Kick-off: six-rotor crop-spraying drone, 16 litres

Spraying contractors who treat small, steep or wet fields want a drone that one person can unload from a pickup, fill and fly. They buy through farm machinery dealers and repair in the yard. We plan 1,000 a year.

Targets:
- Carry 16 litres (16 kg) of spray. Take-off mass, full and with battery, at most 40 kg.
- Hover full for 0.18 hours on 4,400 W. One battery must last one tankful.
- Full thrust at least 1.8 times the full weight. With one rotor dead, it must still come down under control.
- Spray at least 1 litre a minute, into the crop and not onto the aircraft.
- At most 2.6 m across the turning blades. For transport it must stow, without tools, into a space 1.0 m square and 0.8 m high, standing on its own feet.
- Stand full on a 15 degree slope, with 150 mm clear under the belly.
- Hold its line beside steel sheds, hold its height over the crop, and warn of obstacles. The pilot needs a view ahead, also at dusk.
- Electronics sealed to IP65, for spray drift and hosing down.
- Blades, motors and arms must be replaceable in the yard with hand tools.

It must take what contractors own already:
- 44.4 V, 22 Ah packs, 151 mm wide, 220 long and 92 high, 5.8 kg, with a handle on the front, a groove 9 mm deep along each side, and the plug at the back. A gloved hand changes them without tools.
- Filling gear with the DIN 61 thread, S60 x 6.
- Quarter-turn spray tips.

We have machining, sheet metal, welding, tube work, printing and painting in house. Suppliers cover castings, forgings, extrusions, all common plastics and rubber processes, springs, gears and circuit boards. None of them lays up carbon fibre.

The designer's answer:

**1. What the rotors must lift**

I estimate 20 kg dry with the pack, so 36 kg full, or 353 N: 59 N a rotor in hover. I size each drive and arm for 120 N. Six give 720 N, 2.04 times the weight. If one rotor dies, its opposite, which turns the other way, is shut down too. The other four then carry 88 N each, which takes about 3.0 N m a motor.

**2. The ring is sized by the hinges' height above the floor**

Blades reach 368 mm from the rotor's axis, and the axes stand 800 mm from the centre. Neighbouring discs clear each other by 800 - 736 = 64 mm, and the machine is 2,336 mm across.

Filling the 2.6 m limit with the same gap would need 824 mm propellers on 888 mm arms. That saves power, but to let such an arm hang below its hinge, the legs would have to grow by some 90 mm, and the machine would tip more easily on a slope.

Ideal hover power is 2.7 kW. At 61% overall efficiency that is 4.4 kW.

**3. Arms fold down**

- Folded up, the arms would stand about 1.1 m high.
- Swung sideways by 90 degrees, they would still span about 1.26 m. Swung on toward the next hinge, 317 mm away, each would strike it, since the outer arm reaches 537 mm.
- Folded down from a pivot 556 mm high, the motor guards stop 19 mm above the floor.

The blades lie back along the arms first. The stowed machine is about 870 by 830 mm, and 689 high at its antennas.

**4. Thrust shuts the hinge**

The M5 pivot lies 22 mm under the arm's axis, so thrust presses the stop faces together above it. The moment is 120 N x 0.483 m = 58 N m. The faces reach 43 mm above the pivot, so they press with at least 1.35 kN. A pivot on the axis would leave 21 mm and double that.

The latch therefore carries only the arm's weight. It is an acetal leaf that snaps over two teeth and is lifted with a finger. Its 0.4 mm of play lets a parked arm droop by half a degree.

The fixed half is a die-cast aluminium clamp. The moving half is a glass-filled nylon sleeve. Its two 6 mm ears share the same 1.35 kN at the pivot. The stress at the edges of their holes, and their creep, must be worked out before release; if either is too high, the ears must grow.

**5. Aluminium arms**

Without carbon, the outer arm is a 26 x 1 mm tube of 7075-T6. At the section with the retaining screw's hole, the net stress is at most 120 N x 444 mm / 421 mm³ = 127 MPa. The tube bends about 7 mm at full thrust. A 20 mm tube would bend 16 mm, which makes the rotor harder to hold steady.

The inner arm is a 36 mm extrusion, clamped between two 2.5 mm plates.

**6. Direct drives and hinged blades**

| Per rotor | Needed | Motor gives |
|---|---|---|
| Hover, 3,000 rpm | 2.0 N m | 2.3 N m rated |
| 120 N, 4,300 rpm | 4.1 N m | 4.7 N m peak |

A 110 rpm/V outrunner needs no gearing. Full thrust draws about 48 A, and the controllers are rated at 55 A.

Blades are moulded in glass-filled nylon. At 4,300 rpm each pulls with about 0.058 kg x (450 rad/s)² x 0.16 m = 1.9 kN. The eye is 9 mm thick and 24 across. The neck has three full-depth ribs, because a solid one would cool slowly and leave voids. One degree of coning sets the pull against the thrust.

**7. Controllers inside the arm roots**

Under the motors they would sit nearer the spray, and their weight would hang on the latch. In the roots they lie in a sealed bay, bedded against a finned aluminium web. The vents above it end 214 mm short of the rotor discs, so the airflow there must be measured.

**8. Battery over the tank, tank between the legs**

A pack under the belly would take 92 mm of the 175 mm clearance. I put it in a bay in the tank's top, and it slides out forward. The price is a tank with a tail, whose liquid lies 65 mm behind the centre. With the pack 40 mm ahead, the two shift the full machine's balance about 22 mm aft. That is 8 N m, or some 3 N on each of the four front and rear rotors.

The tank is rotation-moulded HDPE, 3 mm thick. Its threaded bosses are spin-welded into drilled holes. It rests on two rails, held to the legs by clamps. The skids are 446 mm apart and 392 long.

By friction alone, a clamp might slip in flight; the tank would drop and could tear off the pack's leads. So a 2.9 mm screw through each clamp enters its leg. The tank with all it holds is about 25 kg, which puts some 125 N on each screw at full thrust. Each leg has two holes for it, so that it fits any corner.

I take a hard landing as 3 g on two legs, or 530 N a leg. As the legs lean by 12.5 degrees, that bends them with 115 N x 357 mm = 41 N m at the holes. With the push along the leg, the stress there is about 340 MPa; 7075-T6 yields at about 500. A drop test must confirm the 3 g.

**9. Spray, sensing and wiring**

- Nozzles hang under the two side rotors, 1,576 mm apart, so that the downwash carries the spray away. Two size 015 tips pass 1.14 L/min at 2.76 bar. The pump gives up to 5.
- Two satellite antennas 514 mm apart give the heading without the compass. Radars look ahead and down, and a camera with lamps sits in the nose.
- Each motor's 9 mm loom runs inside its arm. A coil in the tube gives the 31 mm that folding takes.
- The 8 mm hoses run under the side arms, with slack at the hinge.
- Two 16 mm² leads feed the distribution board. Drawing the pack isolates everything; there is no stop button.

**10. Making, at 1,000 a year**

- Injection moulding: canopy, band, sleeves, mounts, blades, sockets, lugs, pod. All need draft; the bores of hinge sleeves and leg sockets are sized afterwards.
- Extrusion: arm roots, saddles and saddle caps, 6,000 of each.
- Die casting: hinge heads and clamps, drilled in jigs.
- Laser cutting: plates and the bent battery tray. Sawing: tubes.
- Milling: hubs. Blanking: hub caps. Steel-rule dies: flat seals.
- Bought: motors, pump, flow meter, nozzles, avionics, plugs, fittings, fasteners.

**11. Assembly**

1. Fit the distribution board and saddles to the lower plate.
2. Slide each controller into its root, inject filler and seal. Lay the roots in, then add caps and upper plate.
3. Add band, leg sockets, deck, avionics and canopy.
4. Fit the legs. Build up the tank with tray and pump pod, and lift it between them.
5. Add rails and lugs, drive the lugs' pin screws into the legs, then add tees and skids.
6. Fit the hinge heads, then the outer arms, looms and motors.
7. Add propellers, and slide the battery in.

For service, a blade comes off with the hub cap. With the mount's clamp off, the motor's plug lies open. Once the seal in the tube's end is pulled out and the loom drawn back, the outer arm leaves at its pivot bolt; on a side arm, the spray hose is unplugged first. The inner arm comes out from above, with canopy, deck and upper plate off.

**12. Check against the brief**

| Target | Verdict |
|---|---|
| 16 litres | Met: about 16.8 to the brim |
| 40 kg | Met by estimate: 36 kg; to be weighed |
| 0.18 h at 4,400 W | Energy met: 792 of 977 Wh. The 4,400 W isn't shown: it rests on an assumed 61% efficiency, without margin. To be flown; if it takes more, the blades must improve or the mass come down |
| One tankful a pack | Met by estimate: 14 minutes at a falling weight, with the pump, take about 750 Wh |
| Thrust 1.8 times weight | Missed until the blade roots are stronger: 2.04 by estimate, to be measured, but at 1.8 the blades' bores already see about 64 MPa |
| One rotor dead | Missed until the blade roots are stronger: thrust suffices, but at 88 N a rotor the blades' bores see about 54 MPa. The motors also run above their rated 2.3 N m; their heat, and control, above all of heading, to be tested |
| 1 L/min | Met: 1.14 |
| Spray clear of the aircraft | To be tested |
| 2.6 m open | Met: 2.34 m |
| Stowed 1.0 x 1.0 x 0.8 m, no tools | Met: 0.87 x 0.83 x 0.69 m |
| Unloaded by one person | To be tried: about 14 kg by estimate, with the tank empty and the pack out |
| 15 degree slope | Met by estimate: tips at about 19, tail downhill |
| 150 mm clearance | Met: 175 mm |
| Line, height, obstacles, view | Equipped; to be tested |
| IP65 | To be tested |
| Yard repair | Met with hand tools; a new arm also needs fresh sealant |
| Packs, changed with gloves, no tools | Size met: the tray's lips reach 8.5 mm into the 9 mm grooves. The brief doesn't give the grooves' height or the plug's layout, so the lips and the socket must be checked against contractors' packs. The catch opens by thumb at 15 N; gloves to be tried |
| DIN 61 filler, quarter-turn tips | Met: the neck is S60 x 6, and the nozzles have quarter-turn caps |

Weak spots, of which I accept only the last:
- At full thrust, the blade's bore edge sees an estimated 73 MPa and its slot ends 55, above the 40 MPa that I take as the fatigue limit. This lasts seconds, but first blades need a spin and fatigue test. A blade that breaks is thrown, so the eye and the neck must be made stronger, until both places stay below 40 MPa at full thrust. Their size has to be worked out with the pull of the added mass, and the hub may have to grow with them.
- Stowed, the motor guards have only 19 mm to the floor.

Open point, which the model that follows doesn't show yet:
- Blade roots: they hold up the release.

design.py (build123d, millimetres) builds the pieces and their assembly, and ends with product, the parts list, where each made piece names the folder of its shop programs. Its other words: bodies: what moves as one, the first standing still; joins: how the copies of a body hold; joints: a tree, each at 0 in the pose drawn; stops: copies that meet at the end of a range; springs: their two ends; cables: drawn only; order: each copy with the way it comes from, and how far; show: about six seconds of the product at work; limbs: a latch, tab or flap that bends as part of its piece; carries: the load of its use; yearly: how many are made in a year; spec: the ratings, loads, sizes and flows of such a product; drives: what moves each axis; tools: tool points with their payload; balances: it walks, flies, swims or balances. Part 1 of 4:

FILE: design.py
"""Six-rotor crop sprayer of the 16 litre class: fold-down arms, a tank between the legs, and a slide-in battery. The nose points to -Y."""

from functools import cache
from math import asin, copysign, cos, degrees, pi, radians, sin, tan

from build123d import *


# Layout
ARMS = 6
SIDE_ARMS = (0, 3)
ARM_Z = 578
ROTOR_R = 800
DRAFT, CORE_DRAFT, LEAD_IN = 1, 0.55, 0.7
SPLIT = 0.3  # half the gap between two halves of a clamp
CLEAR = {3: 3.4, 4: 4.5, 5: 5.5, 6: 6.6}
PILOT, STIFF_PILOT = 2.3, 2.4  # for 2.9 mm thread-forming screws, in plain and in glass-filled plastics
INSERT_HOLE = {3: 4.08, 4: 5.08}  # for heat-set inserts, which are drawn without their knurl
LIMITER_D, LIMITER_HEAD, LIMITER_T = 6, 9.5, 1  # flanged steel bushes that keep an M4 screw's load off a moulding

# Body: half width, corner, half width of the nose, half length
BODY = (131, 88, 48, 137)
BODY_CORNER = 12
SHELL = 2
SKIRT_H, SKIRT_DRAFT = 41, 3
DOME = ((58, 114, 78, 43, 124), (69, 97, 71, 38, 109), (76, 72, 60, 30, 86), (79, 48, 44, 22, 62))
SPINE_TOP, SPINE_R, SPINE_Y = 96, 440, -10
TIER_TOP, TIER_R = 89, 480
NOSE_Y = -137.4
CAMERA_Z, CAMERA_WINDOW = 60, (58, 16)
VENT_Y, VENT_SIZE, VENT_SLOTS = -110, (42, 17), (-15, -9, -3, 3, 9, 15)
BAND_H, BAND_DRAFT = 29, 1.5
PORT_D = 38.4
PORT_SEAL = (PORT_D, 1.6, 6)  # outside, wall and length before it is stretched over the root
PORT_R = (130.5, 141.8)  # to a seal's outer end, on a side arm and on the others
SEAM, SEAM_SEAL_T, LIP_INSET = 1, 1.5, 2.3
TOWERS = [(sx * 119, sy * 43) for sx in (1, -1) for sy in (1, -1)]
TOWER_TOP, TOWER_BORE = 23, 5.6
RADAR_SCREWS, RADAR_SCREW_Z, RADAR_CASE_SCREWS = (-30, 30), -11, (-12, 30)
RADAR_HOLES = [*[(x, CLEAR[3]) for x in RADAR_SCREWS], (0, 8)]

# Centre frame
PLATE = 2.5
SADDLE_R, SADDLE_L, SADDLE_W, SADDLE_H, SADDLE_WALL, SADDLE_TAP = 98, 40, 56, 20, 1.6, 9
SADDLE_BOLTS = [(sx * 14, sy * 23) for sx in (1, -1) for sy in (1, -1)]
PILLAR_R, PILLAR_H, SPACER_H = 58, 40, 10
PDB_FLATS, PDB_T, PLUG_R, PLUG_PIN = 120, 2, 30, 3.6
TERMINALS, TERMINAL_W, TERMINAL_H = ((-9, 46), (9, 46)), 13, 10
TERMINAL_PINS, TERMINAL_PIN_D = [(2.54 * i, 2.54 * j) for i in range(-2, 3) for j in range(-2, 3) if i or j], 1.5
SIGNAL_AT, THROTTLE_AT = (43, 0), (0, 0)
AUX_AT, PUMP_AT = (38, 210), (38, 30)  # radius and angle
LEAD_SLOT, LEAD_SLOT_SIZE = (0, 91), (30, 20)
LOOM_HOLE, LOOM_HOLE_D = (0, 116), 16
LEAD_D, DATA_D, POD_LOOM_D = 7, 2.5, 8
HATCH = 63  # half the width of the opening in the upper plate
DECK_SLOTS, DECK_SLOT_SIZE = ((0, -45), (0, 45)), (32, 12)

# Arm root; its origin is its inner end
ROOT_D, ROOT_WALL, ROOT_IN, ROOT_L = 36, 2, 70, 235
WEB_Z = 4.6
FINS = ((0, 10.5), (5, 12.5), (10, 10))
LAND_Z = 13.5  # the underside of the land that the root's screws bite in
SLOT_X, DOT_X, SLOT_W, SLOT_ROWS = (103, 143), (99, 147), 2.5, (-6.6, -2.2, 2.2, 6.6)
GILL_X, GILL_Y, GILL_L = [107 + 8 * i for i in range(5)], 12.2, 5.5
SLOT_FLOOR, GILL_FLOOR, SEAL_T = 13, 8.5, 2
LOOM_D, PHASE_D, THROTTLE_D, AERIAL_D, WIRE_PITCH = 9, 3.5, 1.5, 1.5, 4
GROMMET_R, GROMMET_T, WIRE_Z, GRIP, TIE_W = 293, 8, -5, 0.25, 3.6
DRAIN_D, DRAIN_ANGLE = 2, 28
ESC_X, ESC_L, ESC_W, ESC_T, ESC_PLAY = 92, 176, 28, 1.6, 0.4
FILLER_X, FILLER_T, FILL_HOLES = (100, 180), 1.2, (106, 140)
SUPPLY_PAD, PHASE_PAD, LAMP_PAD = (-82.2, 7.2), (55.3, 8.2), (85.5, 10.5)

# Folding hinge; its origin is on the arm's axis, in the stop face
HINGE_R = 310
ROOT_SEAT = ROOT_IN + ROOT_L - HINGE_R + 0.35
PIVOT_X, PIVOT_Z, PIVOT_D = 7, -22, 5.2
FOLD = 90
HEAD_D, HEAD_L, HEAD_TOP, FLANGE_T = 42, 62, 22, 4.5
FORK_IN, FORK_OUT, WING_X, FORK_HOLE, FORK_PIN = 21.5, 26, -21, (9, 16), (3, 4)
HEAD_WAY, CLAMP_WAY, SLEEVE_WAY, SLEEVE_MOUTH = 26, 30, 23, 26  # for the motor's loom
HINGE_SCREWS = [(x, sy * 23.5) for x in (-55, -26) for sy in (1, -1)]
HINGE_BOSS_H, HINGE_BOSS_DEPTH, HINGE_BOSS_D, SUMP_X = 11, 10, 10.5, -35
HINGE_FLANGE = ((-56, 17), (-4, 17), (-4, 25), (-19, 30), (-33, 30), (-56, 24))  # carries the fork's pull past the screws
RIDGE_SCREWS = (-53, -41)
SLEEVE_D, SLEEVE_L, SLEEVE_W, SLEEVE_TOP = 33, 62, 21.3, 21
SLEEVE_PIN_X, SLEEVE_PIN_Z = 46, 21.5
LUG_X, LUG_Z, LUG_W = 56, -21.5, 5.5
TOE_Z, TOE_Y = -32, (7, 11)
HOLDER_T, HOLDER_ROOT, HOLDER_LIFT = 3, -37, 4.5
HOLDER_PLAY = 0.4  # between a tooth and its pocket, with the stop faces shut
TOOTH_X, TOOTH_Y, TOOTH_H, TOOTH_WEDGE = 4.1, (8.5, 15.5), 1.8, 3  # the wedge, in degrees, is well under the angle of friction
EAR_T, EAR_POCKET_X, EAR_POCKET_D, EAR_POCKET_DEPTH = 6, 6.5, 9, 3.5

# Arm tube and motor mount; the mount's origin is where the rotor's axis meets the arm's
TUBE_D, TUBE_WALL = 26, 1
TUBE_IN, TUBE_OUT = HINGE_R + FLANGE_T, ROTOR_R + 4
MOUNT_X, MOUNT_W, MOUNT_TOP, MOUNT_PART, SEAT_T = (-30, 34), 22.5, 22, 20, 3.5
MOUNT_SCREWS = [(x, sy * 18.5) for x in (-25, 0) for sy in (1, -1)]
EAR_H, CLAMP_DEPTH, CLAMP_FLOOR = 7, 20, 2.5
PEG_X, PEG_D, PEG_RIB = -18, 6, 3
ARM_PLUG_D, ARM_PLUG_COLLAR, ARM_PLUG_SPAN = 16, 21, (-12, 10)  # from the tube's end
TUBE_SEAL = (24.5, 5, 8)
GUARD_R, GUARD_Z, GUARD_SPAN = 54, (11, 25), 110
MOTOR_PCD, LEAD_X, LEAD_WAY = 30, 23, (10, 21)
MOTOR_HOLES = [(MOTOR_PCD / 2 * cos(radians(a)), MOTOR_PCD / 2 * sin(radians(a))) for a in (45, 135, 225, 315)]
LAMP_X, LENS_SIZE, LENS_RIM, LAMP_BOARD = 15, (14, 20, 11.5), 1.5, (16, 22, 1)
LAMP_DRAINS = ((4.4, 9.5), (4.4, -9.5))

# Motor and propeller
MOTOR_D, MOTOR_H, SHAFT_D = 80, 46, 10
HUB_ANGLE = 83
BLADE_PIVOT, HUB_END, HUB_WAIST, HUB_H, HUB_FLANGE, PEDESTAL = 40, 10, 7, 10.5, 5, (48, 10)
HUB_SCREWS = [(sx * 10, sy * 12) for sx in (1, -1) for sy in (1, -1)]
ROOT_T, ROOT_EYE = 9, 24
BUSH_D, WASHER_T, CAP_T = 12, 1, 3
HUB_PILOT, CAP_SLOTS, CAP_SLOT = 4, (19, -19), (20, 6)
CAP_HOLES = ((BLADE_PIVOT, 5.2), (0, CLEAR[4]), (-BLADE_PIVOT, 5.2))
WAVE_T = 1
PEDESTAL_TOP = HUB_H + ROOT_T + 2 * WASHER_T + WAVE_T
# From the blade's bolt: span, leading edge, trailing edge, thickness, pitch angle, rise
BLADE = ((4, 10.5, -10.5, 11, 0, 0), (16, 11.2, -12.8, 10.5, 2, -1.2), (30, 12, -18, 8.5, 9, -1.5), (52, 14, -29, 6.2, 18.5, -0.5), (85, 16, -36, 4.9, 18, -0.5), (130, 17, -34, 4.2, 16, 0),
         (175, 16, -30, 3.8, 14, 1), (220, 14, -25, 3.2, 12.5, 2), (270, 11, -18, 2.5, 10.5, 3), (305, 8, -14, 2, 9.5, 3.5), (321, 6.5, -11, 1.8, 9, 3.8), (328, 3.5, -7, 1.6, 9, 4))
EDGE_LAND = 1
CONING = 1  # degrees, moulded in on top of the rise, so that the blade's own pull works against its thrust
ROOT_FLAT_R, ROOT_RAMP_L, ROOT_RAMP_ANGLE = 13, 17, 10
# Slots under the neck: place across the chord, start along the span, length and height of the roof
ROOT_SLOTS = ((3.8, 8.6, 36, 2), (-4.9, 8.6, 33, 1.5))
ROOT_SLOT_W, ROOT_SLOT_H, ROOT_SLOT_R, ROOT_SLOT_RUN_OUT = 3.2, 9, 1, 40  # width, height, radius of the corners, radius of the run-out
BLADE_SWING = (-126, 132)

# Antenna post, drop rod and hose
POST_D, POST_H, POST_FLOOR, ANTENNA_D, ANTENNA_H, ANTENNA_SCREW = 25, 45, 4.5, 22, 41, 7
ROD_X, ROD_L, ROD_SOCKET_L, ROD_FLANGE, ROD_SCREWS = -12, 129, 41, 3.5, (-13.5, 13.5)
ROD_PORT_Z, ROD_PORT = -52, (26, 9)
COLLAR_SCREW = (-13, 8)
HOSE_D, HOSE_Z, CLIP_R, CLIP_W, CLIP_SCREW_Z, CLIP_LUG = 8, -26, (470, 664), 9, 18.5, (-5.5, 4)

# Landing gear; a leg's own Z runs up from the skid's axis
LEG_D, LEG_WALL, LEG_LEAN, LEG_Y = 16, 1, 12.5, 75
SKID_X, SKID_L, FOAM_D, FOAM_L = 223, 392, 36, 104
SKID_Z = FOAM_D / 2
LEG_TOP = (ARM_Z - BAND_H - SKID_Z) / cos(radians(LEG_LEAN))
LEG_SPAN = (9, 536)
LEG_X = SKID_X - LEG_TOP * sin(radians(LEG_LEAN))
SOCKET_D, SOCKET_L, SOCKET_FLANGE, SOCKET_FLANGE_D = 22, 46, 4.5, 42
SOCKET_SCREWS, SOCKET_LOBE = ((-17, 0), (-2, 17), (-2, -17)), 14
SOCKET_LUG, SOCKET_BOLT = (15, -39), (11.8, -24)
TEE_D, TEE_L, TEE_H, TEE_LUG_H, TEE_BOSS_H = 21, 30, 42, 5, 11.5
TEE_LUGS = ((-14, 33), (14, 33))
RAIL_AT, RAIL_D, RAIL_LUG_D, RAIL_LUG_H = 357, 12, 24, 26
RAIL_SEAT, TANK_SCREW_Y, RAIL_CLAMP, RAIL_LUG_BORE = (19, 30), 14, (15, 8.5, 5), LEG_D + 0.3  # from the leg's axis
RAIL_PIN = (-45, 17.5)  # the screw that pins a lug to its leg: its angle, and its head's seat from the leg's axis
RAIL_END = LEG_Y - RAIL_SEAT[0] - 0.2
GUARD_D, GUARD_L = 20, 98
SOFT_BORE = LEG_D - 0.4

# Tank
TANK_WALL, TANK_EDGE, TANK_RIM = 3, 9, 5
TANK_FLOOR, SUMP_FLOOR, TANK_WAIST, TANK_SHOULDER, TANK_TOP = 295, 280, 345, 486, 511
GROOVE_DEPTH, GROOVE_Y = 14, (LEG_Y - 31, LEG_Y + 15)
BAY_W, BAY_FLOOR, BAY_BACK = 80, 412, 98
TAIL_Y, TAIL_HEADING, LOOM_CLIP_Z, LOOM_X = 285, 32, 430, 15
NECK_Y, NECK_D, NECK_H, NECK_PITCH, NECK_BORE = 195, 60, 25, 6, 50  # thread S60 x 6 (DIN 61)
CAP_DEPTH, CAP_SEAL = 19, (NECK_D - 12, NECK_D - 0.4, 1.5)
OUTLET_Y, OUTLET_D, OUTLET_THREAD, OUTLET_NECK, OUTLET_DROP = -86, 24, 30, 12, 24  # thread M30 x 2
OUTLET_SEAL = (OUTLET_THREAD - 9, OUTLET_THREAD - 0.4, 1.5)
INSERT_D, INSERT_FLANGE = 10, 2
TRAY_SCREWS = [(sx * 50, y) for sx in (1, -1) for y in (-110, 40)]
TRAY_T, TRAY_W, TRAY_H, TRAY_LIP, TRAY_Y, TRAY_BACK_H, TRAY_TAB = 2, 78, 24, 11, (-150, 88), 50, (29.5, 27)
SOCKET_Z, SOCKET_HOLES, POLES = 30, (-20, 20), (-7, 7)
FLOAT_HOLE, FLOAT_LIP, FLOAT_BUSH = 8, 1.5, 4.5  # the socket floats in rubber
BATTERY = (151, 220, 92)

# Battery catch; its origin is on the tray's tab, level with the tray's underside, with Y upward and Z forward
CATCH_T, CATCH_W, CATCH_STEM_W, CATCH_TRAVEL, CATCH_PLAY = 6, 30, 19, 8, 0.3
CATCH_TOP, CATCH_SHOULDER, CATCH_FOOT = 9, -2, -12
THUMB_W, THUMB_Y, THUMB_REACH = 16, (-9, -6), 22
GUIDE_W, GUIDE_H, GUIDE_WALL, GUIDE_SCREWS, CLINCH_D = 56, 25, 3.5, ((-23, -12), (23, -12)), 5.4
SPRING_D, SPRING_WIRE, SPRING_COILS, SPRING_FREE, SPRING_L = 5, 0.5, 14, 30, 20.5  # the pair presses with 8 N shut and 15 N open
SPRING_X, SPRING_SEAT = (CATCH_W + CATCH_STEM_W + 0.4) / 4, CATCH_SHOULDER - SPRING_L

# Pump pod and radar dish
POD_Y, POD_R, POD_H, POD_WALL, DISH_R, DISH_H = 45, 93, 103, 2.5, 113, 15
POD_DRAFT = 1.5
POD_SCREWS = [(sx * 48, sy * 58) for sx in (1, -1) for sy in (1, -1)]
DISH_SCREWS = [(104 * cos(radians(a)), 104 * sin(radians(a))) for a in (0, 90, 180, 270)]
DISH_DRAINS, HEIGHT_RADAR = (45, 135, 225, 315), ((20, -30), (76, 72, 20))
LINE_X, LINE_Z, POD_BOSS = -42, -29, 9  # the liquid's line through the pod
PUMP_Y, METER_Y, TEE_Y = 15, -52, 112
PUMP_SCREWS = [(x, PUMP_Y + sy * 32) for x in (-12, 24) for sy in (1, -1)]
METER_SCREWS = ((LINE_X - 18, METER_Y + 6), (LINE_X + 18, METER_Y + 6))
POD_PORT_D, POD_CABLE_Z = HOSE_D + 1, -62


def slope(angle):
    return tan(radians(angle))


def polar(r, angle):
    return r * cos(radians(angle)), r * sin(radians(angle))


def cut(*shapes):
    add(list(shapes), mode=Mode.SUBTRACT)


def inset(points, by):
    """An anticlockwise polygon with each side moved inward."""
    moved = []
    for before, here, after in zip([points[-1], *points], points, [*points[1:], points[0]]):
        a, b = (Vector(here) - Vector(before)).normalized(), (Vector(after) - Vector(here)).normalized()
        shift = Vector(-a.Y - b.Y, a.X + b.X) * (by / (1 + a.dot(b)))
        moved.append((here[0] + shift.X, here[1] + shift.Y))
    return moved


def outline(points, z=0, r=0):
    face = Face(Wire.make_polygon([(x, y, z) for x, y in points]))
    return (face.fillet_2d(r, face.vertices()) if r else face).outer_wire()


def drafted(points, z, *ends, r=0, draft=DRAFT):
    """A polygon at height z, drawn out to one end or to two, and narrowing by the draft."""
    levels = [(end, abs(end - z) * slope(draft)) for end in sorted((z, *ends))]
    return Solid.make_loft([outline(inset(points, by), end, r and max(r - by, 0.5)) for end, by in levels], ruled=True)


def pad(x0, x1, y0, y1, z, *ends, **options):
    (x0, x1), (y0, y1) = sorted((x0, x1)), sorted((y0, y1))
    return drafted([(x0, y0), (x1, y0), (x1, y1), (x0, y1)], z, *ends, **options)


def block(x0, x1, y0, y1, z0, z1, r=0):
    (x0, x1), (y0, y1) = sorted((x0, x1)), sorted((y0, y1))
    return Solid.extrude(Face(outline([(x0, y0), (x1, y0), (x1, y1), (x0, y1)], z0, r)), (0, 0, z1 - z0))


def turned(points, angle=360):
    """A profile of (radius, z), revolved about Z."""
    return Solid.revolve(Face(Wire.make_polygon([(r, 0, z) for r, z in points])), angle, Axis.Z)


def boss(x, y, d, z, *ends, draft=DRAFT):
    side = [(d / 2 - abs(end - z) * slope(draft), end) for end in sorted((z, *ends))]
    return Pos(x, y) * turned([(0, side[0][1]), *side, (0, side[-1][1])])


def cored(x, y, d, mouth, *ends):
    """A moulded hole; d is its size at the mouth."""
    return boss(x, y, d, mouth, *ends, draft=CORE_DRAFT)


def lead_in(d):
    """The chamfer of a bore that runs along Z from 0."""
    return turned([(0, -1), (d / 2 + LEAD_IN, -1), (d / 2 + LEAD_IN, 0), (d / 2 - LEAD_IN, 2 * LEAD_IN), (0, 2 * LEAD_IN)])


def drilled(d, through, depth, draft=0):
    """A stepped bore along Z from 0; its shoulder, at depth, has the cone of a drill's point."""
    floor = d / 2 - depth * slope(draft)
    step = depth + (floor - through / 2) * slope(31)
    return turned([(0, 0), (d / 2, 0), (floor, depth), (through / 2, step), (0, step)]) + lead_in(d)


def rod(a, b, d):
    way = Vector(b) - Vector(a)
    return Solid.make_cylinder(d / 2, way.length, Plane(a, z_dir=way))


def pin(x, y, d, z0, z1):
    return rod((x, y, z0), (x, y, z1), d)


def trough(x0, x1, d, z):
    """Half a cylinder along X, on the side of z, with drafted ends."""
    return (rod((x0 - 1, 0, 0), (x1 + 1, 0, 0), d) & pad(x0, x1, -d, d, z, d if z > 0 else -d)).solid()


def rib(points, y0, y1, z=0, r=0, draft=DRAFT):
    """A side profile of (x, z) between y0 and y1, whose flanks are drafted both ways from height z. r rounds its lowest corners."""
    face = Face(Wire.make_polygon([(x, -100, h) for x, h in points]))
    if r:
        face = face.fillet_2d(r, face.vertices().group_by(Axis.Z)[0])
    heights = [h for _, h in points]
    return (Solid.extrude(face, (0, 200, 0)) & pad(-200, 200, y0, y1, z, min(*heights, z) - 1, max(*heights, z) + 1, draft=draft)).solid()


def both(half):
    """A polygon from its right half, given from front to back."""
    return [*half, *[(-x, y) for x, y in reversed(half)]]


def octagon(side, corner, nose, tip):
    return both([(nose, -tip), (side, -corner), (side, corner), (nose, tip)])


def round_the_ring(places):
    return [(x * cos(a) - y * sin(a), x * sin(a) + y * cos(a)) for a in (2 * pi * k / ARMS for k in range(ARMS)) for x, y in places]


FRAME_BOLTS = round_the_ring([(SADDLE_R + x, y) for x, y in SADDLE_BOLTS])
PILLARS = round_the_ring([polar(PILLAR_R, 30)])
LEG_SCREWS = [(sx * (LEG_X + x), sy * LEG_Y + y) for sx in (1, -1) for sy in (1, -1) for x, y in SOCKET_SCREWS]


# Centre body; the origin of its shells is on the arms' plane


def arched(half, top, radius, y):
    """A section given by its right half as (x, depth under the crown), swept fore and aft along an arc."""
    section = Face(Wire.make_polygon([(x, y, top - depth) for x, depth in both(half)]))
    axis = Axis((0, y, top - radius), (1, 0, 0))
    return Solid.revolve(section.rotate(axis, -25), 50, axis)


@cache
def canopy_form(t):
    """The canopy as a solid, t under its skin."""
    shoulder = inset(octagon(*BODY), SKIRT_H * slope(SKIRT_DRAFT))
    rows = [outline(inset(shoulder, t), SKIRT_H - 0.4 * t, BODY_CORNER - 2 - t)]
    for (z, *plan), lean in zip(DOME, (50, 65, 78, 85)):
        rows.append(outline(inset(octagon(*plan), t * cos(radians(lean))), z - t * sin(radians(lean)), BODY_CORNER - 2 - t))
    with BuildPart() as form:
        add(Solid.make_loft([outline(inset(octagon(*BODY), t), -t, BODY_CORNER - t), rows[0]], ruled=True))
        add(Solid.make_loft(rows))
        tier = arched([(90, 50), (90, 6 + t), (20, t)], TIER_TOP, TIER_R, -5)
        add(tier & drafted(inset(octagon(81, 71, 34, 114), 1.25 * t), 60, 92, r=26, draft=36))
        spine = arched([(41 - t, 34), (39 - t, 8 + t / 2), (30 - t / 2, t)], SPINE_TOP, SPINE_R, SPINE_Y)
        add(spine & rib_across([(-128 + t, 50), (120 - 2 * t, 50), (120 - 2 * t, 58), (45 - 2 * t, 102), (-126 + t, 102)]))
        nose = inset(both([(48.5, NOSE_Y), (48.5, -120), (30, -78)]), t)
        add(drafted(nose, -t, 92, r=7 - t, draft=SKIRT_DRAFT) & arched([(60, 130), (60, t)], SPINE_TOP - 1, SPINE_R, SPINE_Y))
    return form.part


def rib_across(points):
    """A profile of (y, z), right through the body."""
    return Solid.extrude(Face(Wire.make_polygon([(-200, y, z) for y, z in points])), (400, 0, 0))


def root_ports():
    return [rod((*polar(110, 60 * k), 0), (*polar(160, 60 * k), 0), PORT_D) for k in range(ARMS)]


def camera_window(y0, y1):
    return Plane.XZ.location * pad(-CAMERA_WINDOW[0] / 2, CAMERA_WINDOW[0] / 2, CAMERA_Z - CAMERA_WINDOW[1] / 2, CAMERA_Z + CAMERA_WINDOW[1] / 2, -y1, -y0, r=3, draft=-DRAFT)


def make_canopy():
    with BuildPart() as canopy:
        add(canopy_form(0))
        cut(canopy_form(SHELL), block(-200, 200, -200, 200, -1, SEAM))
        for x, y in TOWERS:
            add(boss(x, y, 10.8, 56, TOWER_TOP, draft=CORE_DRAFT) & canopy_form(SHELL / 2))
            cut(cored(x, y, INSERT_HOLE[4], TOWER_TOP, 47))
        cut(*root_ports(), camera_window(NOSE_Y - 20, NOSE_Y + 8))
        cut(*[pad(x - 1.5, x + 1.5, VENT_Y - 5.5, VENT_Y + 5.5, 90, 76, r=1) for x in VENT_SLOTS])
    return canopy.part


def make_band():
    with BuildPart() as band:
        add(drafted(octagon(*BODY), 0, -BAND_H, r=BODY_CORNER, draft=BAND_DRAFT))
        chamfer(band.edges().group_by(Axis.Z)[0], 1)
        add(drafted(inset(octagon(*BODY), LIP_INSET), -1, 2, r=BODY_CORNER - LIP_INSET, draft=0))  # lip inside the canopy
        cut(drafted(inset(octagon(*BODY), 3.2), 3, -BAND_H + SHELL, r=BODY_CORNER - 3.2))
        cut(*root_ports(), *[Rot(0, 0, 60 * k) * pad(110, 160, -PORT_D / 2 - 0.2, PORT_D / 2 + 0.2, 0, 3, draft=0) for k in range(ARMS)])
        for x, y in LEG_SCREWS:
            add(boss(x, y, 10.5, -BAND_H + 1, -SADDLE_H - PLATE))
            cut(cored(x, y, LIMITER_D + 0.5, -BAND_H, -SADDLE_H))
        for x, y in TOWERS:
            add(boss(x, y, 11, -BAND_H + 1, TOWER_TOP, draft=CORE_DRAFT))
            cut(cored(x, y, TOWER_BORE, TOWER_TOP, -BAND_H))
        with BuildSketch(Plane.XY.offset(-BAND_H)):  # ways for the battery leads and the pod's loom
            with Locations(LEAD_SLOT):
                SlotOverall(*LEAD_SLOT_SIZE)
            with Locations(LOOM_HOLE):
                Circle(LOOM_HOLE_D / 2)
        extrude(amount=SHELL, mode=Mode.SUBTRACT)
        cut(*[rod((x, -140, RADAR_SCREW_Z), (x, -130, RADAR_SCREW_Z), d) for x, d in RADAR_HOLES])
    return band.part


def seam_seal(x0, x1, y0, y1):
    """The length of strip on the band's rim that lies between two ports, within these bounds."""
    with BuildPart() as strip:
        add(drafted(inset(octagon(*BODY), LIP_INSET - 2), 0, SEAM_SEAL_T, r=BODY_CORNER - LIP_INSET + 2, draft=0))
        cut(drafted(inset(octagon(*BODY), LIP_INSET), 0, SEAM_SEAL_T, r=BODY_CORNER - LIP_INSET, draft=0), *root_ports())
        add(block(x0, x1, y0, y1, 0, SEAM_SEAL_T), mode=Mode.INTERSECT)
    return strip.part


def make_corner_seal():
    return seam_seal(PORT_R[1] / 2, 200, 0, 200)


def make_end_seal():
    return seam_seal(-PORT_R[1] / 2, PORT_R[1] / 2, 0, 200)


def holes(places, d):
    with Locations(*places):
        Circle(d / 2, mode=Mode.SUBTRACT)


def make_lower_plate():
    with BuildPart() as plate:
        with BuildSketch() as plan:
            Polygon(*inset(octagon(*BODY), 4.2), align=None)
            Rectangle(2 * BODY[0], 2 * BODY[3] - 14, mode=Mode.INTERSECT)
            fillet(plan.vertices(), 8)
            with Locations(*[(x * 1.08, y) for x, y in TOWERS]):
                SlotOverall(33, 14, mode=Mode.SUBTRACT)
            with Locations(LEAD_SLOT):
                SlotOverall(*LEAD_SLOT_SIZE, mode=Mode.SUBTRACT)
            holes([LOOM_HOLE], LOOM_HOLE_D)
            holes(FRAME_BOLTS + LEG_SCREWS, CLEAR[4])
            holes(PILLARS, CLEAR[3])
        extrude(amount=PLATE)
    return plate.part


def make_upper_plate():
    with BuildPart() as plate:
        with BuildSketch() as plan:
            Polygon(*round_the_ring([(121, -31), (121, 31), (92, 34), (75.5, 62.5)]), align=None)
            RegularPolygon(HATCH, ARMS, major_radius=False, rotation=30, mode=Mode.SUBTRACT)
            fillet(plan.vertices(), 5)
            holes(FRAME_BOLTS, CLEAR[4])
            holes(round_the_ring([(SADDLE_R, 0)]), CLEAR[3])
        extrude(amount=PLATE)
    return plate.part


def make_deck():
    with BuildPart() as deck:
        with BuildSketch() as plan:
            Polygon(*octagon(74, 52, 46, 84), align=None)
            fillet(plan.vertices(), 8)
            with Locations(*DECK_SLOTS):
                SlotOverall(*DECK_SLOT_SIZE, mode=Mode.SUBTRACT)
            holes(PILLARS, CLEAR[3])
        extrude(amount=PLATE)
    return deck.part


def saddle_section():
    with BuildSketch(Plane.YZ) as section:
        with Locations((0, SPLIT)):
            Rectangle(SADDLE_W, SADDLE_H - SPLIT, align=(Align.CENTER, Align.MIN))
        Circle(ROOT_D / 2, mode=Mode.SUBTRACT)
        with BuildSketch(mode=Mode.PRIVATE) as voids:
            with Locations((0, SPLIT + SADDLE_WALL)):
                Rectangle(2 * SADDLE_BOLTS[0][1] - 8, SADDLE_H - SPLIT - 2 * SADDLE_WALL, align=(Align.CENTER, Align.MIN))
            Circle(ROOT_D / 2 + SADDLE_WALL, mode=Mode.SUBTRACT)
            Rectangle(18, 3 * SADDLE_H, mode=Mode.SUBTRACT)
            fillet(voids.vertices(), 0.6)
        add(voids.sketch, mode=Mode.SUBTRACT)
    return section.sketch


SADDLE_THREADS = ((SPLIT, SPLIT + SADDLE_TAP), (SADDLE_H, SADDLE_H - SADDLE_TAP))


def make_saddle():  # tapped from both sides: it stays on the lower plate when an arm is changed from above
    with BuildPart() as saddle:
        extrude(saddle_section(), SADDLE_L / 2, both=True)
        for x, y in SADDLE_BOLTS:
            cut(pin(x, y, 3.3, 0, SADDLE_H), *[pin(x, y, 4, *ends) for ends in SADDLE_THREADS])
    return saddle.part


def make_saddle_cap():
    with BuildPart() as cap:
        extrude(saddle_section(), SADDLE_L / 2, both=True)
        cut(*[pin(x, y, CLEAR[4], 0, SADDLE_H) for x, y in SADDLE_BOLTS], pin(0, 0, CLEAR[3], 0, SADDLE_H))
    return cap.part


def make_distribution_board():
    with BuildPart() as board:
        with BuildSketch():
            RegularPolygon(PDB_FLATS / 2, ARMS, major_radius=False, rotation=30)
            holes(PILLARS, 3.2)
            holes([(x + dx, y + dy) for x, y in TERMINALS for dx, dy in TERMINAL_PINS], TERMINAL_PIN_D)
            holes(round_the_ring([(PLUG_R, PLUG_PIN), (PLUG_R, -PLUG_PIN)]), 4.5)
        extrude(amount=PDB_T)
    return board.part


# Arm root


def root_section():
    """A sealed bay for the speed controller, under a finned channel that the rotor's wash blows through."""
    with BuildSketch(Plane.YZ) as section:
        Circle(ROOT_D / 2)
        Circle(ROOT_D / 2 - ROOT_WALL, mode=Mode.SUBTRACT)
        with Locations((0, WEB_Z)):
            Rectangle(ROOT_D - 1.9 * ROOT_WALL, ROOT_WALL, align=(Align.CENTER, Align.MIN))
        for y, top in FINS:
            with Locations(*{(y, WEB_Z), (-y, WEB_Z)}):
                Rectangle(1.4, top - WEB_Z, align=(Align.CENTER, Align.MIN))
        with Locations((0, LAND_Z)):
            Rectangle(6, ROOT_D / 2 - 1 - LAND_Z, align=(Align.CENTER, Align.MIN))
        for side in (1, -1):  # grooves in which the board slides freely
            ledge, lip, edge = WEB_Z - FILLER_T - ESC_T, WEB_Z - FILLER_T + ESC_PLAY, ESC_W / 2
            points = [(side * y, z) for y, z in ((edge - 0.8, ledge - 1.4), (edge + 2.4, ledge - 1.4), (edge + 2.4, WEB_Z), (edge - 0.8, WEB_Z), (edge - 0.8, lip), (edge + 0.25, lip), (edge + 0.25, ledge), (edge - 0.8, ledge))]
            Polygon(*points[::side], align=None)
    return section.sketch


ROOT_TAPS = [SADDLE_R - ROOT_IN, *[HINGE_R + x - ROOT_IN for x in RIDGE_SCREWS]]
DRAINS = [(x, side * cos(radians(DRAIN_ANGLE)), sin(radians(DRAIN_ANGLE))) for x in GILL_X for side in (1, -1)]


def make_arm_root():
    with BuildPart() as root:
        extrude(root_section(), ROOT_L, dir=(1, 0, 0))
        with BuildSketch(Plane.XY.offset(SLOT_FLOOR)):
            with Locations(*[(sum(SLOT_X) / 2, y) for y in SLOT_ROWS]):
                SlotOverall(SLOT_X[1] - SLOT_X[0], SLOT_W)
        extrude(amount=6, mode=Mode.SUBTRACT)
        with BuildSketch(Plane.XY.offset(GILL_FLOOR)):
            with Locations(*[(x, side * GILL_Y) for x in GILL_X for side in (1, -1)]):
                SlotOverall(GILL_L, SLOT_W)
        extrude(amount=9, mode=Mode.SUBTRACT)
        cut(*[rod((x, 15 * y, 15 * z), (x, 19 * y, 19 * z), DRAIN_D) for x, y, z in DRAINS])
        cut(*[pin(x, 0, 3, LAND_Z, ROOT_D) for x in ROOT_TAPS], *[pin(x, y, SLOT_W, SLOT_FLOOR, ROOT_D) for x in DOT_X for y in SLOT_ROWS])
        cut(*[pin(x, SLOT_ROWS[1], DRAIN_D, WEB_Z, WEB_Z + ROOT_WALL) for x in FILL_HOLES])  # gap filler goes in at one until it shows at the other, and plugs both
    return root.part


ESC_UNDER = WEB_Z - FILLER_T - ESC_T
ROOT_WIRES = [(y, ESC_UNDER - d / 2, d) for y, d in ((SUPPLY_PAD[1], PHASE_D), (-SUPPLY_PAD[1], PHASE_D), (0, THROTTLE_D))]
AERIAL_WAY = (SLOT_ROWS[2], 10, AERIAL_D)


def root_seal(wires):
    """Shuts the root's inner end on a bed of sealant, and hugs each wire."""
    with BuildPart() as seal:
        with BuildSketch():
            Circle(ROOT_D / 2)
            for y, z, d in wires:
                holes([(y, z)], d)
        extrude(amount=SEAL_T)
    return seal.part


def make_root_seal():
    return root_seal(ROOT_WIRES)


def make_side_root_seal():  # also passes an antenna's lead
    return root_seal([*ROOT_WIRES, AERIAL_WAY])


def make_port_seal():  # squeezed between the root and the two shells
    return tube(*PORT_SEAL)


def make_grommet():  # squeezed into the bay on a bed of sealant; it grips the motor's loom
    with BuildPart() as grommet:
        with BuildSketch():
            Circle(ROOT_D / 2 - ROOT_WALL + GRIP)
            with Locations((0, WEB_Z + GRIP)):
                Rectangle(ROOT_D, ROOT_D, align=(Align.CENTER, Align.MIN), mode=Mode.SUBTRACT)
            with Locations(*[(side * (ESC_W / 2 + 1.2 + GRIP), ESC_UNDER - 1.4 + GRIP) for side in (1, -1)]):
                Rectangle(4, 10, align=(Align.CENTER, Align.MIN), mode=Mode.SUBTRACT)
            holes([(0, WIRE_Z)], LOOM_D - 2 * GRIP)
        extrude(amount=GROMMET_T)
    return grommet.part


def make_controller_board():
    with BuildPart() as board:
        Box(ESC_L, ESC_W, ESC_T, align=(Align.CENTER, Align.CENTER, Align.MIN))
    return board.part


def make_gap_filler():  # injected once the board is home; it sets, beds the board, and leads the bridge's heat into the web
    with BuildPart() as filler:
        add(block(*FILLER_X, 1 - ESC_W / 2, ESC_W / 2 - 1, WEB_Z - FILLER_T, WEB_Z, r=8))
        add([pin(x, SLOT_ROWS[1], DRAIN_D, WEB_Z, WEB_Z + ROOT_WALL) for x in FILL_HOLES])
    return filler.part


# Folding hinge: thrust presses the stop faces together above the pivot, and the holder carries only the arm's weight


def stop_x(z):
    return -(z - SPLIT) * slope(DRAFT)


def pivot_hole():
    return rod((PIVOT_X, -30, PIVOT_Z), (PIVOT_X, 30, PIVOT_Z), PIVOT_D)


def hinge_flange(side, z, end):
    return drafted([(x, side * y) for x, y in HINGE_FLANGE[::side]], z, end, draft=2)


def head_casting():
    with BuildPart() as head:
        add(trough(-HEAD_L, -2, HEAD_D, SPLIT))
        add(pad(-HEAD_L + 0.3, -2, -10, 10, 15, HEAD_TOP))
        add(pad(-FLANGE_T - 0.5, 0, -FORK_OUT + 1, FORK_OUT - 1, SPLIT, HEAD_TOP))
        for side in (1, -1):
            add(rib([(WING_X, SPLIT), (-2, -30), (14, -30), (15.4, -4), (15.5, SPLIT), (15.4, 4), (14, 21.5), (-5, 21.5), (WING_X + 0.3, HINGE_BOSS_H)], side * FORK_IN, side * FORK_OUT, SPLIT, r=7))
            add(hinge_flange(side, SPLIT, 6))
            add(pad(WING_X - 2, -1, side * 16, side * (FORK_OUT - 2), SPLIT, HINGE_BOSS_H - 1.5))
        add([boss(x, y, HINGE_BOSS_D, SPLIT, HINGE_BOSS_H, draft=2) for x, y in HINGE_SCREWS])
        cut(trough(-HEAD_L - 2, ROOT_SEAT, ROOT_D, 0.01), trough(-10, 2, HEAD_WAY, 0.01))
        cut(*[boss(x, y, 3.2, HINGE_BOSS_H, 2, draft=3) for x, y in HINGE_SCREWS])
    return head.part


def make_hinge_head():
    with BuildPart() as head:
        add(head_casting())
        cut(pivot_hole(), *[pin(x, y, 4, 0, HINGE_BOSS_H) for x, y in HINGE_SCREWS], *[pin(x, 0, CLEAR[3], 10, HEAD_TOP) for x in RIDGE_SCREWS])
        cut(*[rod((FORK_HOLE[0], side * (FORK_IN - 1), FORK_HOLE[1]), (FORK_HOLE[0], side * FORK_OUT, FORK_HOLE[1]), FORK_PIN[0] - 0.02) for side in (1, -1)])
    return head.part


PRONG_X = PIVOT_X + TOE_Z - PIVOT_Z  # where the sleeve's toes arrive when the arm hangs down


def sump_room():
    return boss(SUMP_X, 0, 12, -14, -33.5, draft=2.5)


def clamp_casting():
    with BuildPart() as clamp:
        add(trough(-HEAD_L, -0.5, HEAD_D, -SPLIT))
        add([boss(x, y, HINGE_BOSS_D, -SPLIT, -HINGE_BOSS_DEPTH, draft=2) for x, y in HINGE_SCREWS])
        add(boss(SUMP_X, 0, 16.5, -16, -36, draft=2))
        for side in (1, -1):
            add(pad(HINGE_SCREWS[0][0], HINGE_SCREWS[-1][0], side * 16, side * HINGE_SCREWS[0][1], -SPLIT, -6, draft=2))
            add([pad(x - 2, x + 2, side * 12, side * 20, -SPLIT, -HINGE_BOSS_DEPTH - 3, draft=2) for x, _ in HINGE_SCREWS[::2]])
            add(rib([(-18, -14), (-17.5, -27), (-8.5, -42), (-8, -49), (PRONG_X - 0.06, -49), (PRONG_X + 0.5, -14)], side * TOE_Y[0], side * (TOE_Y[1] + 0.5), -14))
        cut(trough(-HEAD_L - 2, ROOT_SEAT, ROOT_D, -0.01), trough(-10, 2, CLAMP_WAY, -0.01), sump_room())
        cut(*[boss(x, y, CLEAR[4] - 0.2, -HINGE_BOSS_DEPTH, 0, draft=3) for x, y in HINGE_SCREWS])
    return clamp.part


def make_hinge_clamp():
    with BuildPart() as clamp:
        add(clamp_casting())
        cut(*[pin(x, y, CLEAR[4], -HINGE_BOSS_DEPTH, 0) for x, y in HINGE_SCREWS])
    return clamp.part


def sleeve_bore(draft):
    return Pos(SLEEVE_L, 0, 0) * Rot(0, -90, 0) * (drilled(TUBE_D, SLEEVE_WAY, SLEEVE_L - FLANGE_T, draft) + cored(0, 0, SLEEVE_WAY, SLEEVE_L - FLANGE_T, SLEEVE_L + 1))


def sleeve_mouth():  # the loom bends over this flare as the arm folds
    return Rot(0, 90, 0) * turned([(0, -1), (SLEEVE_MOUTH / 2 + 1, -1), (SLEEVE_WAY / 2, (SLEEVE_MOUTH - SLEEVE_WAY) / 2), (SLEEVE_WAY / 2, FLANGE_T + 1), (0, FLANGE_T + 1)])


def ear_pocket(side):  # cores out the place where an ear meets the sleeve
    return Pos(EAR_POCKET_X, 0, 0) * Rot(-90 * side, 0, 0) * boss(0, 0, EAR_POCKET_D, SLEEVE_W - EAR_POCKET_DEPTH, SLEEVE_W + 10, draft=-DRAFT)


def sleeve_moulding(draft):
    with BuildPart() as sleeve:
        add(trough(2, SLEEVE_L, SLEEVE_D, 1e-9))
        add(trough(2, SLEEVE_L, SLEEVE_D, -1e-9))
        add(rib([(stop_x(SLEEVE_TOP), SLEEVE_TOP), (stop_x(-17), -17), (FLANGE_T - 0.3, -17), (FLANGE_T, 0), (FLANGE_T - 0.4, SLEEVE_TOP)], -SLEEVE_W, SLEEVE_W, draft=0.6))
        for side in (1, -1):
            add(rib([(stop_x(0), 0), (stop_x(-29), -29), (13.8, -29), (14.3, 0), (2, SLEEVE_TOP - 1)], side * (SLEEVE_W - EAR_T), side * SLEEVE_W, r=6.3, draft=0.6))
            add(rib([(10.4, -3), (10.6, -18), (13.7, -18), (14.1, -3)], side * 3, side * (SLEEVE_W - EAR_T + 1), -3))  # ties the ear to the sleeve
            add(rib([(12, 0), (12, -23), (13.6, -23), (27, -8), (27.2, 0)], side * 13.6, side * 16.6))  # gusset
            crest = HEAD_TOP + TOOTH_H  # a tooth for the holder
            wedge = [(TOOTH_X + (HEAD_TOP - z) * slope(TOOTH_WEDGE), z) for z in (SLEEVE_TOP - 1, crest)]
            add(rib([(0, SLEEVE_TOP - 1), *wedge, (TOOTH_X - 0.9, crest), (0.02, SLEEVE_TOP)], side * TOOTH_Y[0], side * TOOTH_Y[1], SLEEVE_TOP - 1))
            add(rib([(2, 13), (SLEEVE_PIN_X, 13), (SLEEVE_PIN_X - 2, 16.5), (FLANGE_T, SLEEVE_TOP), (2.5, SLEEVE_TOP)], side * 3.7, side * 8.2, 13))
            add(rib([(22, -11), (27, TOE_Z), (31.5, TOE_Z), (32, -11)], side * TOE_Y[0], side * TOE_Y[1], -11))
        add(rib([(LUG_X - 6, -13), (LUG_X - 5, -26), (LUG_X + 5, -26), (LUG_X + 5.5, -13)], -LUG_W, LUG_W, LUG_Z + 7, r=4, draft=0.6))
        add(boss(SLEEVE_PIN_X, 0, 7, 13, SLEEVE_PIN_Z))
        cut(sleeve_bore(draft), pad(34, SLEEVE_L + 2, -1.1, 1.1, -28, -10), cored(SLEEVE_PIN_X, 0, STIFF_PILOT, SLEEVE_PIN_Z, 10))
        cut(pivot_hole(), rod((LUG_X, -10, LUG_Z), (LUG_X, 10, LUG_Z), CLEAR[3]), ear_pocket(1), ear_pocket(-1))
    return sleeve.part


def make_hinge_sleeve():
    """It is moulded with draft in its bore, and bored and countersunk afterwards."""
    with BuildPart() as sleeve:
        add(sleeve_moulding(0))
        cut(sleeve_mouth())
    return sleeve.part


def holder_pockets():
    return [pad(-1, TOOTH_X + HOLDER_PLAY, side * (TOOTH_Y[0] - 0.7), side * (TOOTH_Y[1] + 0.7), 0, TOOTH_H + 0.2, draft=TOOTH_WEDGE) for side in (1, -1)]


def make_holder():
    """A leaf whose pockets catch the sleeve's teeth in its own plane. The teeth lift it as the arm rises, and let it snap down just before the stop faces meet. A finger under its lip frees them. Its origin is on the hinge head's ridge."""
    with BuildPart() as holder:
        with BuildSketch() as plan:
            Polygon((-HEAD_L + 1, -8), (-9, -8), (-6, -25), (13, -25), (13, 25), (-6, 25), (-9, 8), (-HEAD_L + 1, 8), align=None)
            fillet(plan.vertices(), 4)
        extrude(amount=HOLDER_T)
        cut(*holder_pockets())
        with Locations(*[(x, 0, HOLDER_T) for x in RIDGE_SCREWS]):
            CounterSinkHole(CLEAR[3] / 2, 3.4, counter_sink_angle=90)
    return holder.part


def post_bore():
    return boss(0, 0, 19.5, POST_H, POST_FLOOR, draft=0.6)


def post_web_room():
    return rib([(-21, -5), (-7, -5), (-7.6, 20), (-12.5, 25.5), (-20.6, 13)], -3.7, 3.7, -5)


def make_antenna_post():
    """Stands on the holder's foot; the web toward the body hides the antenna's lead."""
    with BuildPart() as post:
        add(boss(0, 0, POST_D, 0, POST_H, 0.1 - HOLDER_T, draft=0.6))
        add(rib([(-23.5, 0), (-23, -4), (-10, -4), (-9, 0), (-9, 32), (-12, 31), (-23, 14)], -6, 6))
        cut(pad(-9.1, 15, -8.3, 8.3, -4.5, 0))
        cut(post_bore(), post_web_room(), pin(0, 0, CLEAR[3], 0, POST_FLOOR))
        cut(rod((0, POST_D, POST_H - ANTENNA_SCREW), (0, -POST_D, POST_H - ANTENNA_SCREW), CLEAR[3]))
    return post.part


# Outer arm


def tube(d, wall, length):
    with BuildPart() as stock:
        with BuildSketch():
            Circle(d / 2)
            Circle(d / 2 - wall, mode=Mode.SUBTRACT)
        extrude(amount=length)
    return stock.part


TUBE_HOLES = ((HINGE_R + SLEEVE_PIN_X - TUBE_IN, 3.1, 1), *[(ROTOR_R + PEG_X - TUBE_IN, PEG_D + 0.1, side) for side in (1, -1)])


def make_arm_tube():
    with BuildPart() as arm:
        add(Rot(0, 90, 0) * tube(TUBE_D, TUBE_WALL, TUBE_OUT - TUBE_IN))
        cut(*[pin(x, 0, d, 0, side * TUBE_D) for x, d, side in TUBE_HOLES])
    return arm.part


def make_tube_seal():  # holds the motor's plug in the tube's end
    return tube(*TUBE_SEAL)

def tube_bays(half_width, floor, **options):
    """The pockets between the three ribs that bear on the tube, and the room for the plug beyond them."""
    spans = ((MOUNT_X[0] + 4.5, PEG_X - PEG_RIB / 2), (PEG_X + PEG_RIB / 2, -2), (2, MOUNT_X[1] - 3))
    return [pad(*span, -half_width, half_width, 0, floor, r=2, **options) for span in spans]


def peg_core(face):
    return cored(PEG_X, 0, 2.5, face, copysign(TUBE_D / 2, face))


def make_motor_mount():
    low, high = GUARD_Z
    under = MOUNT_TOP - SEAT_T
    with BuildPart() as mount:
        add(pad(*MOUNT_X, -MOUNT_W, MOUNT_W, MOUNT_PART, SPLIT, MOUNT_TOP, r=5))
        add(pin(0, 0, 68, under, MOUNT_TOP))
        ring = [(GUARD_R - 2.6, low), (GUARD_R - 0.2, low), (GUARD_R, MOUNT_PART), (GUARD_R - 0.1, high), (GUARD_R - 2.7, high), (GUARD_R - 2.8, MOUNT_PART)]
        add(Rot(0, 0, -GUARD_SPAN) * turned(ring, 2 * GUARD_SPAN))
        for angle in (-75, -28, 28, 75):
            add(Rot(0, 0, angle) * rib([(25, under - 3), (GUARD_R - 1.5, under - 3), (GUARD_R - 1.5, MOUNT_TOP), (25, MOUNT_TOP)], -1.5, 1.5, MOUNT_PART))
        for side in (1, -1):
            x, y = polar(GUARD_R - 1.4, side * GUARD_SPAN)
            add(Pos(x, y) * Rot(0, 0, -side * 103) * rib([(-2, MOUNT_PART), (-1.8, low), (31.5, low), (31.5, MOUNT_TOP), (12, MOUNT_TOP), (1.5, high + 4), (-1.8, high + 4)], -1.8, 1.8, MOUNT_PART))
        cut(*tube_bays(MOUNT_W - 3, under))
        add([boss(x, y, 7.4, under + 1, SPLIT, draft=CORE_DRAFT) for x, y in MOUNT_SCREWS])
        add([pad(MOUNT_X[0] + 2, 0, -1.5, 1.5, under + 1, 10), boss(PEG_X, 0, PEG_D + 1.5, under + 1, 10)])  # spine
        cut(trough(MOUNT_X[0] - 2, 6, TUBE_D, 0.01))
        add(pin(PEG_X, 0, PEG_D, TUBE_D / 2 - 2, TUBE_D / 2 + 1))  # with the clamp's peg, it keeps the mount from rolling on the tube
        cut(*[cored(x, y, INSERT_HOLE[3], 0, under) for x, y in MOUNT_SCREWS], *[pin(x, y, LIMITER_D + 0.2, under, MOUNT_TOP) for x, y in MOTOR_HOLES], peg_core(MOUNT_TOP))
        cut(block(LEAD_X - LEAD_WAY[0] / 2, LEAD_X + LEAD_WAY[0] / 2, -LEAD_WAY[1] / 2, LEAD_WAY[1] / 2, under - 1, MOUNT_TOP, r=3))
    return mount.part


def chin(t):
    return rib([(-40, 1), (-40, -CLAMP_DEPTH - 1), (26.5 - t, -CLAMP_DEPTH - 1), (37 - t, 1)], -30, 30)


def make_mount_clamp():
    floor = -CLAMP_DEPTH + CLAMP_FLOOR
    with BuildPart() as clamp:
        add(pad(MOUNT_X[0] + 0.4, MOUNT_X[1] - 0.4, -MOUNT_W + 0.4, MOUNT_W - 0.4, -SPLIT, -3, r=4.6))
        add(pad(MOUNT_X[0] + 0.5, MOUNT_X[1] - 0.5, -15.7, 15.7, -SPLIT, -CLAMP_DEPTH, r=4, draft=2.5) & chin(0))
        add([boss(x, y, 7, -SPLIT, -EAR_H) for x, y in MOUNT_SCREWS])
        cut(*[bay & chin(2.7) for bay in tube_bays(13.3, floor, draft=2.5)])
        add([boss(x, 0, 6.5, floor - 1, -12) for x in (PEG_X, *[ROD_X + x for x in ROD_SCREWS])])
        cut(trough(MOUNT_X[0] - 2, 6, TUBE_D, -0.01))
        add(pin(PEG_X, 0, PEG_D, -TUBE_D / 2 - 1, 2 - TUBE_D / 2))
        cut(peg_core(-CLAMP_DEPTH), *[pin(x, y, 2.5, -CLAMP_DEPTH, floor + 0.5) for x, y in LAMP_DRAINS])
        cut(*[cored(x, y, CLEAR[3], -EAR_H, 0) for x, y in MOUNT_SCREWS], *[cored(ROD_X + x, 0, STIFF_PILOT, -CLAMP_DEPTH, -10) for x in ROD_SCREWS])
        cut(block(LAMP_X - LENS_SIZE[0] / 2 - 0.1, LAMP_X + LENS_SIZE[0] / 2 + 0.1, -LENS_SIZE[1] / 2 - 0.1, LENS_SIZE[1] / 2 + 0.1, -CLAMP_DEPTH, floor, r=4))
    return clamp.part


def make_lamp_lens():
    x, y = LENS_SIZE[0] / 2, LENS_SIZE[1] / 2
    with BuildPart() as lens:
        add(pad(-x, x, -y, y, 0, -LENS_SIZE[2], r=4, draft=4))
        fillet(lens.edges().group_by(Axis.Z)[0], 2.5)
        add(block(-x - 2, x + 2, -y - 2, y + 2, 0, LENS_RIM, r=3))
        cut(pad(-x + 1.4, x - 1.4, -y + 1.4, y - 1.4, LENS_RIM, 1.7 - LENS_SIZE[2], r=2.8, draft=4))
    return lens.part


def make_lamp_board():
    with BuildPart() as board:
        Box(*LAMP_BOARD, align=(Align.CENTER, Align.CENTER, Align.MIN))
    return board.part


def make_hose_clip():
    """Lies flat: the arm's up is its +Y."""
    half = CLIP_W / 2
    with BuildPart() as clip:
        add(boss(0, 0, TUBE_D + 5, 0, half, -half))
        add(boss(0, HOSE_Z, HOSE_D + 5, 0, half, -half))
        add([pad(-1.5, 1.5, HOSE_Z + 4, -TUBE_D / 2, 0, half, -half), pad(*CLIP_LUG, 12, CLIP_SCREW_Z + 3.5, 0, half, -half, r=1.5)])
        cut(pin(0, 0, TUBE_D, -half, half), pin(0, HOSE_Z, HOSE_D + 0.3, -half, half), pad(-0.7, 0.7, 10, 30, 0, half, -half, draft=-DRAFT))
        cut(rod((0, CLIP_SCREW_Z, 0), (6, CLIP_SCREW_Z, 0), 2.4), rod((0, CLIP_SCREW_Z, 0), (-6, CLIP_SCREW_Z, 0), 1.7))
    return clip.part


def make_rod_socket():
    with BuildPart() as socket:
        with BuildSketch():
            SlotOverall(36, 22)
            holes([(x, 0) for x in ROD_SCREWS], 3.2)
        extrude(amount=-ROD_FLANGE)
        add(boss(0, 0, 20.8, -ROD_FLANGE, -ROD_SOCKET_L, draft=0.6))
        cut(boss(0, 0, LEG_D + 0.04, -ROD_FLANGE, -ROD_SOCKET_L, draft=-CORE_DRAFT), Pos(0, 0, -ROD_SOCKET_L) * lead_in(LEG_D + 0.4))
    return socket.part


def make_drop_rod():
    with BuildPart() as drop:
        add(Pos(0, 0, -ROD_L) * tube(LEG_D, LEG_WALL, ROD_L))
        with BuildSketch(Plane.YZ):
            with Locations((0, ROD_PORT_Z)):
                SlotOverall(*ROD_PORT, rotation=90)
        extrude(amount=-LEG_D, mode=Mode.SUBTRACT)
    return drop.part


# Propeller


def hub_plans():
    """The outlines of the hub's flange, bar and pedestal."""
    with BuildSketch() as bar:
        Rectangle(2 * BLADE_PIVOT, 2 * HUB_WAIST)
        with Locations((BLADE_PIVOT, 0), (-BLADE_PIVOT, 0)):
            Circle(HUB_END)
        fillet(bar.vertices().filter_by_position(Axis.X, -BLADE_PIVOT, BLADE_PIVOT), 5)
    with BuildSketch() as flange:
        Polygon(*both([(13, -17), (28, -HUB_WAIST), (BLADE_PIVOT, -HUB_WAIST), (BLADE_PIVOT, HUB_WAIST), (28, HUB_WAIST), (13, 17)]), align=None)
        fillet(flange.vertices().filter_by_position(Axis.X, -30, 30), 5)
        add(bar.sketch)
    with BuildSketch() as pedestal:
        SlotOverall(*PEDESTAL)
    return flange.sketch, bar.sketch, pedestal.sketch


def make_hub():
    with BuildPart() as hub:
        for plan, top in zip(hub_plans(), (HUB_FLANGE, HUB_H, PEDESTAL_TOP)):
            extrude(plan, top, dir=(0, 0, 1))
        cut(*[pin(x, y, CLEAR[3], 0, HUB_FLANGE) for x, y in HUB_SCREWS], *[pin(x, 0, 5, 0, HUB_H) for x in (BLADE_PIVOT, -BLADE_PIVOT)])
        cut(pin(0, 0, 4, 0, PEDESTAL_TOP), pin(0, 0, SHAFT_D, 0, HUB_PILOT), lead_in(SHAFT_D))  # the motor's shaft centres it
    return hub.part


def make_hub_cap():
    with BuildPart() as cap:
        with BuildSketch() as plan:
            Rectangle(2 * BLADE_PIVOT, 15)
            with Locations((BLADE_PIVOT, 0), (-BLADE_PIVOT, 0)):
                Circle(HUB_END)
            fillet(plan.vertices().filter_by_position(Axis.X, -BLADE_PIVOT, BLADE_PIVOT), 5)
            with Locations(*[(x, 0) for x in CAP_SLOTS]):
                SlotOverall(*CAP_SLOT, mode=Mode.SUBTRACT)
            for x, d in CAP_HOLES:
                holes([(x, 0)], d)
        extrude(amount=CAP_T)
    return cap.part


def blade_section(x, lead, trail, thickness, pitch, rise, hand):
    """An aerofoil with a small land at each edge; it is round-edged at the root and cambered further out."""
    camber = min(x / 50, 1)
    depth = thickness - EDGE_LAND
    faces = []
    for side in (1, -1):
        points = []
        for u in (0, 0.05, 0.15, 0.3, 0.5, 0.7, 0.87, 1):
            fullness = (1 - camber) * 2 * (u * (1 - u)) ** 0.5 + camber * 2.6 * u**0.5 * (1 - u)
            y = lead + (trail - lead) * u
            points.append(Vector(x, hand * y, rise + x * slope(CONING) + y * slope(pitch) + side * (EDGE_LAND / 2 + depth * fullness * (0.5 + 0.4 * side * camber))))
        faces.append(points)
    upper, lower = faces
    steps = list(range(len(upper)))
    return Wire([Edge.make_spline(upper, parameters=steps), Edge.make_line(upper[-1], lower[-1]), Edge.make_spline(lower[::-1], parameters=steps), Edge.make_line(lower[0], upper[0])])


def root_seat(side):
    """The room over one face of the eye: a flat for the washer, which runs out into the neck on a shallow ramp."""
    flat = side * ROOT_T / 2
    rim = flat + side * ROOT_RAMP_L * slope(ROOT_RAMP_ANGLE)
    return turned([(0, flat), (ROOT_FLAT_R, flat), (ROOT_FLAT_R + ROOT_RAMP_L, rim), (0, rim)])


def root_slots(hand):  # core out the neck from below
    """Two narrow slots along the span, with rounded corners. They leave three ribs of the neck's full depth, and run out on a curve."""
    with BuildSketch(Plane.YZ, mode=Mode.PRIVATE) as arch:
        Trapezoid(ROOT_SLOT_W, ROOT_SLOT_H, 90 - DRAFT, align=(Align.CENTER, Align.MAX))
        fillet(arch.vertices().group_by(Axis.Y)[-1], ROOT_SLOT_R)
    slots = []
    for y, start, length, roof in ROOT_SLOTS:
        with BuildPart(mode=Mode.PRIVATE) as slot:
            revolve(arch.sketch.face().split(Plane.ZX), Axis.Z, 180)
            extrude(arch.sketch, length, dir=(1, 0, 0))
            revolve(Pos(length, 0, 0) * arch.sketch, Axis((length, 0, -ROOT_SLOT_RUN_OUT), (0, 1, 0)), 30)
        slots.append(Pos(start, hand * y, roof) * slot.part)
    return slots


def blade(hand):
    with BuildPart() as part:
        add(Solid.make_loft([blade_section(*row, hand) for row in BLADE]))
        cut(root_seat(1), root_seat(-1))
        Cylinder(ROOT_EYE / 2, ROOT_T, rotation=(0, 0, 180))
        cut(boss(0, 0, BUSH_D + 0.2, 0, ROOT_T, -ROOT_T, draft=-CORE_DRAFT), *root_slots(hand))
    return part.part


def make_blade_ccw():
    return blade(1)


def make_blade_cw():
    return blade(-1)


# Landing gear


LEG_BOLT_HOLE = LEG_TOP + SOCKET_BOLT[1] - LEG_SPAN[0]


def make_leg():
    with BuildPart() as leg:
        add(tube(LEG_D, LEG_WALL, LEG_SPAN[1] - LEG_SPAN[0]))
        cut(rod((0, -LEG_D, LEG_BOLT_HOLE), (0, LEG_D, LEG_BOLT_HOLE), CLEAR[3]))
        pin_z = RAIL_AT - LEG_SPAN[0]  # a hole for either hand of the rail lug's pin screw
        cut(*[Rot(0, 0, side * RAIL_PIN[0]) * rod((LEG_D / 4, 0, pin_z), (LEG_D, 0, pin_z), CLEAR[3]) for side in (1, -1)])
    return leg.part


def make_skid():
    with BuildPart() as skid:
        add(Pos(0, 0, -SKID_L / 2) * tube(LEG_D, LEG_WALL, SKID_L))
        cut(*[rod((-LEG_D, 0, z), (LEG_D, 0, z), CLEAR[3]) for z in (LEG_Y, -LEG_Y)])
    return skid.part


def make_rail():
    return tube(RAIL_D, LEG_WALL, 2 * RAIL_END)


def make_skid_sleeve():
    return tube(FOAM_D, (FOAM_D - SOFT_BORE) / 2, FOAM_L)


def make_leg_guard():
    return tube(GUARD_D, (GUARD_D - SOFT_BORE) / 2, GUARD_L)


SOCKET_DEPTH = SOCKET_L + LEG_SPAN[1] - LEG_TOP
SOCKET_FACE = Rot(0, LEG_LEAN, 0)  # the level face of a leg socket, seen from the leg
